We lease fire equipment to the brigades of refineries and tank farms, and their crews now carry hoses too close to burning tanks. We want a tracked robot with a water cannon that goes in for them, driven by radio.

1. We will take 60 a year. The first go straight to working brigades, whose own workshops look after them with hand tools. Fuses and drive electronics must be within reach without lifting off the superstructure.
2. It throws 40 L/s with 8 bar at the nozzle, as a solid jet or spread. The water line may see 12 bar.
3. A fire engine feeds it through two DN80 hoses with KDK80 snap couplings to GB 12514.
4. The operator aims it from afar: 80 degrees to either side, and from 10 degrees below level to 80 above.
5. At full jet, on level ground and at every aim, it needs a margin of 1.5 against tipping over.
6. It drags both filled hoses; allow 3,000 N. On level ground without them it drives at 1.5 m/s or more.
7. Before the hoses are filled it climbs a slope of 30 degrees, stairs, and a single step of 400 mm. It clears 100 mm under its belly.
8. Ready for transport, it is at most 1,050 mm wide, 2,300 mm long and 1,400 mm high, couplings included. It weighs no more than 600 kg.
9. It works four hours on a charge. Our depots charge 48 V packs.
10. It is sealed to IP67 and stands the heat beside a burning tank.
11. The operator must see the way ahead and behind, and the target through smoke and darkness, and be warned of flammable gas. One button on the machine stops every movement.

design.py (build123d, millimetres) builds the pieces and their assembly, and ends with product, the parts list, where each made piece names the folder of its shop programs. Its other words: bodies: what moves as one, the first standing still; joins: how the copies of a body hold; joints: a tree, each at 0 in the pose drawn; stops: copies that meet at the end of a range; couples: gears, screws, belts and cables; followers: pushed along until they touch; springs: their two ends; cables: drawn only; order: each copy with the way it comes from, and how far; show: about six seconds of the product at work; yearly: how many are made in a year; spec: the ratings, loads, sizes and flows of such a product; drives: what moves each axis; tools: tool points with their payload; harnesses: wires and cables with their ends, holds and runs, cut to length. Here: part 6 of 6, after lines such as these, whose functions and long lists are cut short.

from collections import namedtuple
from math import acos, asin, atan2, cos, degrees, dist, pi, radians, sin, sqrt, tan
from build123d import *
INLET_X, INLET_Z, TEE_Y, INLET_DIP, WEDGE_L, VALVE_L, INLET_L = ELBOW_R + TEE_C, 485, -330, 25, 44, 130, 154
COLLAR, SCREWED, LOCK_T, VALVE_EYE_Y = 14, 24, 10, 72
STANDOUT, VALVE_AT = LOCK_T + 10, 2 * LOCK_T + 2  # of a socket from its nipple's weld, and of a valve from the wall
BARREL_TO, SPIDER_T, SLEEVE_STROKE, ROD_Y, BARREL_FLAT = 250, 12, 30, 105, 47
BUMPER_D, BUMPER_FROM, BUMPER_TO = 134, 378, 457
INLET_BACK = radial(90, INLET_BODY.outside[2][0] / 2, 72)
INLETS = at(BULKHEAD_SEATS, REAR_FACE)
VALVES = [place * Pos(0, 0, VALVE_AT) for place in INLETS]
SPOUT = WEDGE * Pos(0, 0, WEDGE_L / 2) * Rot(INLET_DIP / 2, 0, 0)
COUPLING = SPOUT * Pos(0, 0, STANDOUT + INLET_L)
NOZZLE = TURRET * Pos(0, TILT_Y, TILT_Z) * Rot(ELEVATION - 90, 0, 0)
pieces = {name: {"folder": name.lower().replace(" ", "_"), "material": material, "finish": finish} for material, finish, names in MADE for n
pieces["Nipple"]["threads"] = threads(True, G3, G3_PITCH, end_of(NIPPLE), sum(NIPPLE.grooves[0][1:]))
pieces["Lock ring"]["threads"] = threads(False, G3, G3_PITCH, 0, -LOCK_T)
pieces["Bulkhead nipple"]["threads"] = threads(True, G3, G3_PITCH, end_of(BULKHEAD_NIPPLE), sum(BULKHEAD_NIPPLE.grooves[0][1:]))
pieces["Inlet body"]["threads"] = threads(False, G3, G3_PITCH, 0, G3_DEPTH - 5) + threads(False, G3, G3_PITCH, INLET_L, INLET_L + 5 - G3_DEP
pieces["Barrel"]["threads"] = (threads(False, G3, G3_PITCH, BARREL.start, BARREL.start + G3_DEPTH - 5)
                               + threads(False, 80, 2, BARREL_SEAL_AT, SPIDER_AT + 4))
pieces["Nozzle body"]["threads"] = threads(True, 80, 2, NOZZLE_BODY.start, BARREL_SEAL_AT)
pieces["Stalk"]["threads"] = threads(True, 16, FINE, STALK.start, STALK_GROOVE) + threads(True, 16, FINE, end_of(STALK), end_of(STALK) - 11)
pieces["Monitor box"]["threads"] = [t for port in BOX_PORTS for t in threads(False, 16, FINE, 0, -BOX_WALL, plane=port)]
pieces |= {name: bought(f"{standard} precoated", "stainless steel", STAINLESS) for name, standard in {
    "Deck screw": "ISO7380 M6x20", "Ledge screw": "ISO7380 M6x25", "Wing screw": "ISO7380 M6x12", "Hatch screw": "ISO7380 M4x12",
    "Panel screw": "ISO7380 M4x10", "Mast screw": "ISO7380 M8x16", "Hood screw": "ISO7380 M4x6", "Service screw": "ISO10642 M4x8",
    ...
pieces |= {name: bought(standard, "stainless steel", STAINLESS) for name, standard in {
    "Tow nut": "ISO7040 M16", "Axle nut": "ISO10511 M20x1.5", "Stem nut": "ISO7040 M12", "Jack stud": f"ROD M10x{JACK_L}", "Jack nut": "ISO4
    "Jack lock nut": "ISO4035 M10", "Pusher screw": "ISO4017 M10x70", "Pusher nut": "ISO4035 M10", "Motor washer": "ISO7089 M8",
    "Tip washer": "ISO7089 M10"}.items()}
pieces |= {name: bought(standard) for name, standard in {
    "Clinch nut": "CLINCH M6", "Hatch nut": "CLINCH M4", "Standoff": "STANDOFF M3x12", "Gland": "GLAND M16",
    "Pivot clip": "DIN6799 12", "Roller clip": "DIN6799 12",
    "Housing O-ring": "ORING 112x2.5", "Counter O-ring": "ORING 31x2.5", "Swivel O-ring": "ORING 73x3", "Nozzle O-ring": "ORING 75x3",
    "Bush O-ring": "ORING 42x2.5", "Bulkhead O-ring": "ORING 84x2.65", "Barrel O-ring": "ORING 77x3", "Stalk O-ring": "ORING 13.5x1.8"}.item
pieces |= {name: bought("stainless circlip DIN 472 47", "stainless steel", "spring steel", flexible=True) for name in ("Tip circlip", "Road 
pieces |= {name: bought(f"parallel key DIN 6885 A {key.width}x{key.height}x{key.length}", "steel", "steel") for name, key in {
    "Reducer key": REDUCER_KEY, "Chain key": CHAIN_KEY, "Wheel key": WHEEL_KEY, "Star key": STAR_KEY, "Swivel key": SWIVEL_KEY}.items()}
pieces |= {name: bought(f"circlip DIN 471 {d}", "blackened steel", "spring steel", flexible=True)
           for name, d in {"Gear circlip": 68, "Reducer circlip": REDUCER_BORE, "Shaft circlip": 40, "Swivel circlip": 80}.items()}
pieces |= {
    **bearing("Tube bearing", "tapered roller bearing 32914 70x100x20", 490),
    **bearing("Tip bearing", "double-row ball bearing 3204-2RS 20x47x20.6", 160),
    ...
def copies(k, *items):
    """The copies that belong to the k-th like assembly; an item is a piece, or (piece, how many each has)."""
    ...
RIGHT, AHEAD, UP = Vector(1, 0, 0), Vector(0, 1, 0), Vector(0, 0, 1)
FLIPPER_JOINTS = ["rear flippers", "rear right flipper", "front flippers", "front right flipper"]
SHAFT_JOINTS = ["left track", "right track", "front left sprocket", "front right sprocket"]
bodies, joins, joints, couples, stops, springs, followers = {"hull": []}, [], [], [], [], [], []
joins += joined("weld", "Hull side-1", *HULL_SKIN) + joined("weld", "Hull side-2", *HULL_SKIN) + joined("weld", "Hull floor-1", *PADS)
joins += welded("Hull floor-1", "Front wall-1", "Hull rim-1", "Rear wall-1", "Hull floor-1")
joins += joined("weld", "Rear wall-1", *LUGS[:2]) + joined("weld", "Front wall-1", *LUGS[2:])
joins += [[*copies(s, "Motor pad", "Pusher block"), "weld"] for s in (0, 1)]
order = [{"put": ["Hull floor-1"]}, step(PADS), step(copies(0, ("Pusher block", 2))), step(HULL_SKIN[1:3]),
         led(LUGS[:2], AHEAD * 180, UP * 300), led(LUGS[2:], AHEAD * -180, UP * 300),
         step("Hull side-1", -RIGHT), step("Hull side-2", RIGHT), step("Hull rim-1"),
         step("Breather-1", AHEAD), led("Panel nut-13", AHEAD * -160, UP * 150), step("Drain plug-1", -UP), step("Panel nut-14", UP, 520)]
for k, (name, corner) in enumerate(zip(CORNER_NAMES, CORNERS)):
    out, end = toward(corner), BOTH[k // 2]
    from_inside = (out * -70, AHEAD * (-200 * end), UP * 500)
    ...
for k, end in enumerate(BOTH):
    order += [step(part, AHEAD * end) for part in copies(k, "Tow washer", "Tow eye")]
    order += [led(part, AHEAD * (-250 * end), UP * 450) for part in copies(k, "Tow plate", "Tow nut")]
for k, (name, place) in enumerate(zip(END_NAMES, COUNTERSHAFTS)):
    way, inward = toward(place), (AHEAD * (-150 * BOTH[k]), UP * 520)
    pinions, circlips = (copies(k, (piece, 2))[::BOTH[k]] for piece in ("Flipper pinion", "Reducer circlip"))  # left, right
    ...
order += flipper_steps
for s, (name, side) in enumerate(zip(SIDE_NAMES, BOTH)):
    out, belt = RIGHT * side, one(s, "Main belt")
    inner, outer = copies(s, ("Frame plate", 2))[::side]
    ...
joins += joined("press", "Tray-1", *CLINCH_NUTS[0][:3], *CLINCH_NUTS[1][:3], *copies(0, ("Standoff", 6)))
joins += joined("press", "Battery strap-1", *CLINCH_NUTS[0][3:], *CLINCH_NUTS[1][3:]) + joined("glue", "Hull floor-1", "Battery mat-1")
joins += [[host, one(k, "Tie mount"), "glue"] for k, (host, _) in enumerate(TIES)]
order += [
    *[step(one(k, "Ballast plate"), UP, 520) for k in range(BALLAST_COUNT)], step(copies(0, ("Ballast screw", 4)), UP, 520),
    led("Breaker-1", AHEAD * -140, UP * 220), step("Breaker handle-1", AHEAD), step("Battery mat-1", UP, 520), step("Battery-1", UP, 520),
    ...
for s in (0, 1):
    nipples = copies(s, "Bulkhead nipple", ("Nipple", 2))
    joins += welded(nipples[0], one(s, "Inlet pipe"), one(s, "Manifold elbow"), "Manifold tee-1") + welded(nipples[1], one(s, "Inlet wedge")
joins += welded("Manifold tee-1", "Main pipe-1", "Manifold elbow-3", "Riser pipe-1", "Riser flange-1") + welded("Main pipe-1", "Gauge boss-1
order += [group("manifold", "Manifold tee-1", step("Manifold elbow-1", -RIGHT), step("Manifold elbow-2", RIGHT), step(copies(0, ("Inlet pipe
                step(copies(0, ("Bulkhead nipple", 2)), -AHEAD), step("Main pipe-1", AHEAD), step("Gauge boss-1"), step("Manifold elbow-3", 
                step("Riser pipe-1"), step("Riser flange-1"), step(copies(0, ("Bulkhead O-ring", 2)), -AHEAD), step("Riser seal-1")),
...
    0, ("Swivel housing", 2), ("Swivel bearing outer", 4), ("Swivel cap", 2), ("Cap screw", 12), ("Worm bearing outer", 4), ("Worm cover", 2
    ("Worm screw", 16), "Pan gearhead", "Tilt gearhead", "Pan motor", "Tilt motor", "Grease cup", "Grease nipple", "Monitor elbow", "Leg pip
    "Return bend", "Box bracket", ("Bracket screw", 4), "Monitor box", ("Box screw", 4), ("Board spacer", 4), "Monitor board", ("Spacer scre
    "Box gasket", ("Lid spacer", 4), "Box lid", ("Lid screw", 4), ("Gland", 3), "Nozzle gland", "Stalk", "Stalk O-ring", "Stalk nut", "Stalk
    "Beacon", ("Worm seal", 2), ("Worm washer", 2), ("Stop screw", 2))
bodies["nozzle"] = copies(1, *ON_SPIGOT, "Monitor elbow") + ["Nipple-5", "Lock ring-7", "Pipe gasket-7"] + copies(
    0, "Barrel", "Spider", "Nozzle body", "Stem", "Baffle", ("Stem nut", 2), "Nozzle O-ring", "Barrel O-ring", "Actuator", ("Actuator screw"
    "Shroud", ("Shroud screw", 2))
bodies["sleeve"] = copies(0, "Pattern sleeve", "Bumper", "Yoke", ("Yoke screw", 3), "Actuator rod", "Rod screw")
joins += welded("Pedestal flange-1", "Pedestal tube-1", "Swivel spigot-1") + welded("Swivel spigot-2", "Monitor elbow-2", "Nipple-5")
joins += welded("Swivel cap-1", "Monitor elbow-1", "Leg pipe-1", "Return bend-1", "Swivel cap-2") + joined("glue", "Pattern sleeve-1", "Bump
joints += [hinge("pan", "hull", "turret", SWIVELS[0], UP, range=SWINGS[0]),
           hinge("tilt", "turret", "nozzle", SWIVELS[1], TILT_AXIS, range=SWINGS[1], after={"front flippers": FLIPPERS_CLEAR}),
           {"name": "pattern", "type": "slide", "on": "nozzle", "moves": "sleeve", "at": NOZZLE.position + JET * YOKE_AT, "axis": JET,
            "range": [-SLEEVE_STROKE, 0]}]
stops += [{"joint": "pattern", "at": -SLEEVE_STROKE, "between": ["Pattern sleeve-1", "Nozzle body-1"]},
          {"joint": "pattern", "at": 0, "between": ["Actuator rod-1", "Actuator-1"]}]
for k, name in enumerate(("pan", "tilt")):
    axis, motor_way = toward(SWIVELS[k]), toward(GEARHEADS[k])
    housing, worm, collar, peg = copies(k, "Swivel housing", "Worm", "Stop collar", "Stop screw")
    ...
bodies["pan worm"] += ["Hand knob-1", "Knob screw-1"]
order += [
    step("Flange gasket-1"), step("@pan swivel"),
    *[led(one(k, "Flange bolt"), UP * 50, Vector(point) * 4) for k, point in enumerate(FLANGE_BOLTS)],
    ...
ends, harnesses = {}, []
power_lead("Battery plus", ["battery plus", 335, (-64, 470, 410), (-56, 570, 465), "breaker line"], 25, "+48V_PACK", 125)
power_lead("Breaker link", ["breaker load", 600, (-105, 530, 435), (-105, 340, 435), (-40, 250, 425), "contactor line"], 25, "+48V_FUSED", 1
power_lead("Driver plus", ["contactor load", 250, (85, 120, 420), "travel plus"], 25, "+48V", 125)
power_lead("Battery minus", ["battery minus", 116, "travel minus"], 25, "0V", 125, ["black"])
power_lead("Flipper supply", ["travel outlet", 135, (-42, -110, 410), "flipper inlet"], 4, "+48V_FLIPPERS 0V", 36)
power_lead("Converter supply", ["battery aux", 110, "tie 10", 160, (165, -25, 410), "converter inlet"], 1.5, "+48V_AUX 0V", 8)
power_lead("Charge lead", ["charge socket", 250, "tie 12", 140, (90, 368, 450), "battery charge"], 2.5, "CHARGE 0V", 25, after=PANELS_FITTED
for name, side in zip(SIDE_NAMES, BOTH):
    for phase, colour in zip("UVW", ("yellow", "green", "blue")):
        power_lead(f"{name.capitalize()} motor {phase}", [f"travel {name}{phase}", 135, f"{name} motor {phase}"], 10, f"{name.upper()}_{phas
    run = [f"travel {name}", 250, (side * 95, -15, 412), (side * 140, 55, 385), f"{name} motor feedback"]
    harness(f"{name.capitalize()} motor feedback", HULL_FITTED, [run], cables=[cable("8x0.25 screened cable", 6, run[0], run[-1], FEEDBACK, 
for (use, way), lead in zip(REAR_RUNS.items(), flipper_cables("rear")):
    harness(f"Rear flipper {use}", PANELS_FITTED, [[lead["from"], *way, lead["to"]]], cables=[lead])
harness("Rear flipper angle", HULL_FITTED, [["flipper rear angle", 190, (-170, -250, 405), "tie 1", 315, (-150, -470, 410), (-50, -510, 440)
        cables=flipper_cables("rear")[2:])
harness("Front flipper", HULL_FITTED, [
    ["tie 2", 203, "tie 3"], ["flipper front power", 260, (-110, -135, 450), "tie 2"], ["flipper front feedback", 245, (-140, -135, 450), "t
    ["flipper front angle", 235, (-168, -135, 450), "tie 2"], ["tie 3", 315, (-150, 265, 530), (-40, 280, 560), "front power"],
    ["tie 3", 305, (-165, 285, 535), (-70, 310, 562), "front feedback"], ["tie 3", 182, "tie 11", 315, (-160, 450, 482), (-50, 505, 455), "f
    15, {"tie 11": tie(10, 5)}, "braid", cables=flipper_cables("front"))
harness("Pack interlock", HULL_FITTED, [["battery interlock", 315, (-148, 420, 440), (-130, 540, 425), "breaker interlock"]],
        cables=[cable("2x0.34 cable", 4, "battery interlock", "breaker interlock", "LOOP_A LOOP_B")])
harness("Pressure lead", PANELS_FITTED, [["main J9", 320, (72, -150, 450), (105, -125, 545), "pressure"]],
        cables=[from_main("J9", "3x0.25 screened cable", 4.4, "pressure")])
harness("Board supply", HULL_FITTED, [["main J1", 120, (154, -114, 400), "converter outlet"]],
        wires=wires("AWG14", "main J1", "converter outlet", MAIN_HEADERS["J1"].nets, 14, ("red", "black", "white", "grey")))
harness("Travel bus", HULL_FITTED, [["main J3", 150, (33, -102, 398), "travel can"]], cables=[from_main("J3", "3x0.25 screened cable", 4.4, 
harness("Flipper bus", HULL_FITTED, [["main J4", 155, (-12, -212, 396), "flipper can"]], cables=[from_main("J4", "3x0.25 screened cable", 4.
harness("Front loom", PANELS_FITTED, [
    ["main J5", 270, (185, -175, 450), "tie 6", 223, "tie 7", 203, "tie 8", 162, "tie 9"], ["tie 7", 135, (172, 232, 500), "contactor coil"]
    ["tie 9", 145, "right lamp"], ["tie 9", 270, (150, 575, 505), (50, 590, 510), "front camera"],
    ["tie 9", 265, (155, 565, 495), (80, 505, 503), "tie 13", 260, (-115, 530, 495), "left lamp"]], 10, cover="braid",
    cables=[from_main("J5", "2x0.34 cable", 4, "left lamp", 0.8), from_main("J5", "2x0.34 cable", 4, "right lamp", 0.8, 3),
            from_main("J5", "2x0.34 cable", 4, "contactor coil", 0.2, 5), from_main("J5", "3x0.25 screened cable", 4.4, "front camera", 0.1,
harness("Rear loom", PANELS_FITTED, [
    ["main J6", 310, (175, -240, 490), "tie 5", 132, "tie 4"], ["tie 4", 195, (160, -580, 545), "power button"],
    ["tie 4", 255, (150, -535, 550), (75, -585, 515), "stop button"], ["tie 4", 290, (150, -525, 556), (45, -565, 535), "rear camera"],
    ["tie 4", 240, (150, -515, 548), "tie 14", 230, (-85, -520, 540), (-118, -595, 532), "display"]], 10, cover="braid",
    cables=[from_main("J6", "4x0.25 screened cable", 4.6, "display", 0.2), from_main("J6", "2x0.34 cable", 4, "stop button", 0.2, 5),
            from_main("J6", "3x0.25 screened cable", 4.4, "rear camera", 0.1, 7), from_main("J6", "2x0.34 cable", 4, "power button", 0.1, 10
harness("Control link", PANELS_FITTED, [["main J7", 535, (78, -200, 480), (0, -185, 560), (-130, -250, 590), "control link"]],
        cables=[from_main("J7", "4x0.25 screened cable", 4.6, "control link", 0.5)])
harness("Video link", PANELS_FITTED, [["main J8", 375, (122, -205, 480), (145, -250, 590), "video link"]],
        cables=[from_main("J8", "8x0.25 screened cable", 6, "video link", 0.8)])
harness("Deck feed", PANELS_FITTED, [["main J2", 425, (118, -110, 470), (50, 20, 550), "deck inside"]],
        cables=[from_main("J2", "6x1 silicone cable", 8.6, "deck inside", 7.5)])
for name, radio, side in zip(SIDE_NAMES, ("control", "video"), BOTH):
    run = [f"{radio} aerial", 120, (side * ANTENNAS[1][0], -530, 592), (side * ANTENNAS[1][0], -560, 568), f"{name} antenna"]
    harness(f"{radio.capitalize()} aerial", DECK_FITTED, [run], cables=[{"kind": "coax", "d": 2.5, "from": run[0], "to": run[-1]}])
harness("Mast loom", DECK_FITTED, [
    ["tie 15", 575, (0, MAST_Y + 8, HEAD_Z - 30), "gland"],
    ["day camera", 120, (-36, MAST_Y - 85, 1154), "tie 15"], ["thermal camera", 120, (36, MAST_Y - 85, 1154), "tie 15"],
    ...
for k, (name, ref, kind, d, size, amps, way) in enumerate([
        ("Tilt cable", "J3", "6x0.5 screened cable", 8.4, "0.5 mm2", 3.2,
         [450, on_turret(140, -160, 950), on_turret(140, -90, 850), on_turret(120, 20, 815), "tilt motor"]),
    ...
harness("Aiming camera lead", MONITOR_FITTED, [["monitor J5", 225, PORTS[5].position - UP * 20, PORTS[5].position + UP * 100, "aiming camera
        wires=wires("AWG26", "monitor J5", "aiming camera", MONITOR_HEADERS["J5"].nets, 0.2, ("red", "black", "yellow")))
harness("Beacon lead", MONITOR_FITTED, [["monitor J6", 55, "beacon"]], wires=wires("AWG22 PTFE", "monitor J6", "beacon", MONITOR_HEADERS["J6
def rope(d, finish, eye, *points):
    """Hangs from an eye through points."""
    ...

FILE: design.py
# Wire ropes at the tail: a strop with a loop on the left inlet, and a lanyard on the right
lanyards = [rope(7, "#8d9096 plastic", VALVES[0] * Pos(0, VALVE_EYE_Y, VALVE_L / 2), (-205, -880, 540), (-238, -985, 438), (-240, -1036, 335),
                 (-240, -1028, 225), (-240, -940, 156), (-240, -845, 225), (-242, -850, 335), (-248, -935, 405), (-248, -1010, 385), (-246, -1036, 335)),
            rope(4, "black plastic", INLETS[1] * SPOUT * Pos(0, 0, STANDOUT) * Location(INLET_BACK) * Pos(0, 0, 15), (112, -995, 484), (92, -978, 412),
                 (92, -1014, 337), (96, -1033, 265))]

drives = [{"joint": SHAFT_JOINTS[k], "by": copies(k, "Travel reducer", "Travel output"), "rated": 150, "peak": 325, "speed": 1055, "brake": True}
          for k in (0, 1)]
drives += [{"joint": FLIPPER_JOINTS[2 * k], "by": copies(k, "Flipper reducer", "Flipper output"), "rated": 1650, "peak": 2100, "speed": 10, "brake": True}
           for k in (0, 1)]
# Pan and tilt: 4 and 6 N m x 60 x 0.42; the worms lock themselves. The jet's line meets both axes, so its reaction turns neither.
drives += [{"joint": "pan", "by": ["Pan gearhead-1", "Pan output-1"], "rated": 100, "peak": 150, "speed": 12},
           {"joint": "tilt", "by": ["Tilt gearhead-1", "Tilt output-1"], "rated": 150, "peak": 220, "speed": 8}]
drives += [{"joint": "pattern", "by": ["Actuator-1", "Actuator rod-1"], "rated": 500, "peak": 700, "speed": 5}]
MUZZLE = NOZZLE.position + JET * BUMPER_TO
REACTION = 1600  # N, of 40 L/s at 8 bar

product = {
    "name": "Tracked firefighting robot with four flippers",
    "yearly": 60,
    "pieces": pieces, "bodies": bodies, "joins": joins, "joints": joints, "stops": stops, "couples": couples, "springs": springs,
    "followers": followers, "drives": drives, "order": order, "harnesses": harnesses, "cables": lanyards,
    "tools": [{"on": "Pattern sleeve-1", "at": MUZZLE, "payload_kg": 1.5}],  # the water in the nozzle
    "show": [{"move": {"front flippers": 60, "rear flippers": 60, "left track": 360, "right track": 360}, "seconds": 1.5},
             {"move": {"front flippers": 108, "rear flippers": 108}, "seconds": 0.8},
             {"move": {"pan": -70, "tilt": 25}, "seconds": 1.2},
             {"move": {"pan": 45, "tilt": -25, "pattern": -SLEEVE_STROKE}, "seconds": 1.5},
             {"move": {"pan": 0, "tilt": 0, "pattern": 0, "front flippers": 0, "rear flippers": 0}, "seconds": 1.5}],
    "spec": {"grams": 565000,
             "size": [921, None, 1259], "volts": 48, "ip": 67, "run_hours": 4, "watts": 950,
             "loads": [{"on": "Barrel-1", "newtons": REACTION, "way": -JET}, {"on": "Tow eye-1", "newtons": 3000, "way": -AHEAD},
                       {"in": "Main pipe-1", "bar": 12}, {"in": "Barrel-1", "bar": 12}],
             "flows": [{"of": "water", "bar": 8, "in": (inlet * COUPLING * Pos(0, 0, 110)).position, "out": MUZZLE - JET * 12} for inlet in INLETS]},
}
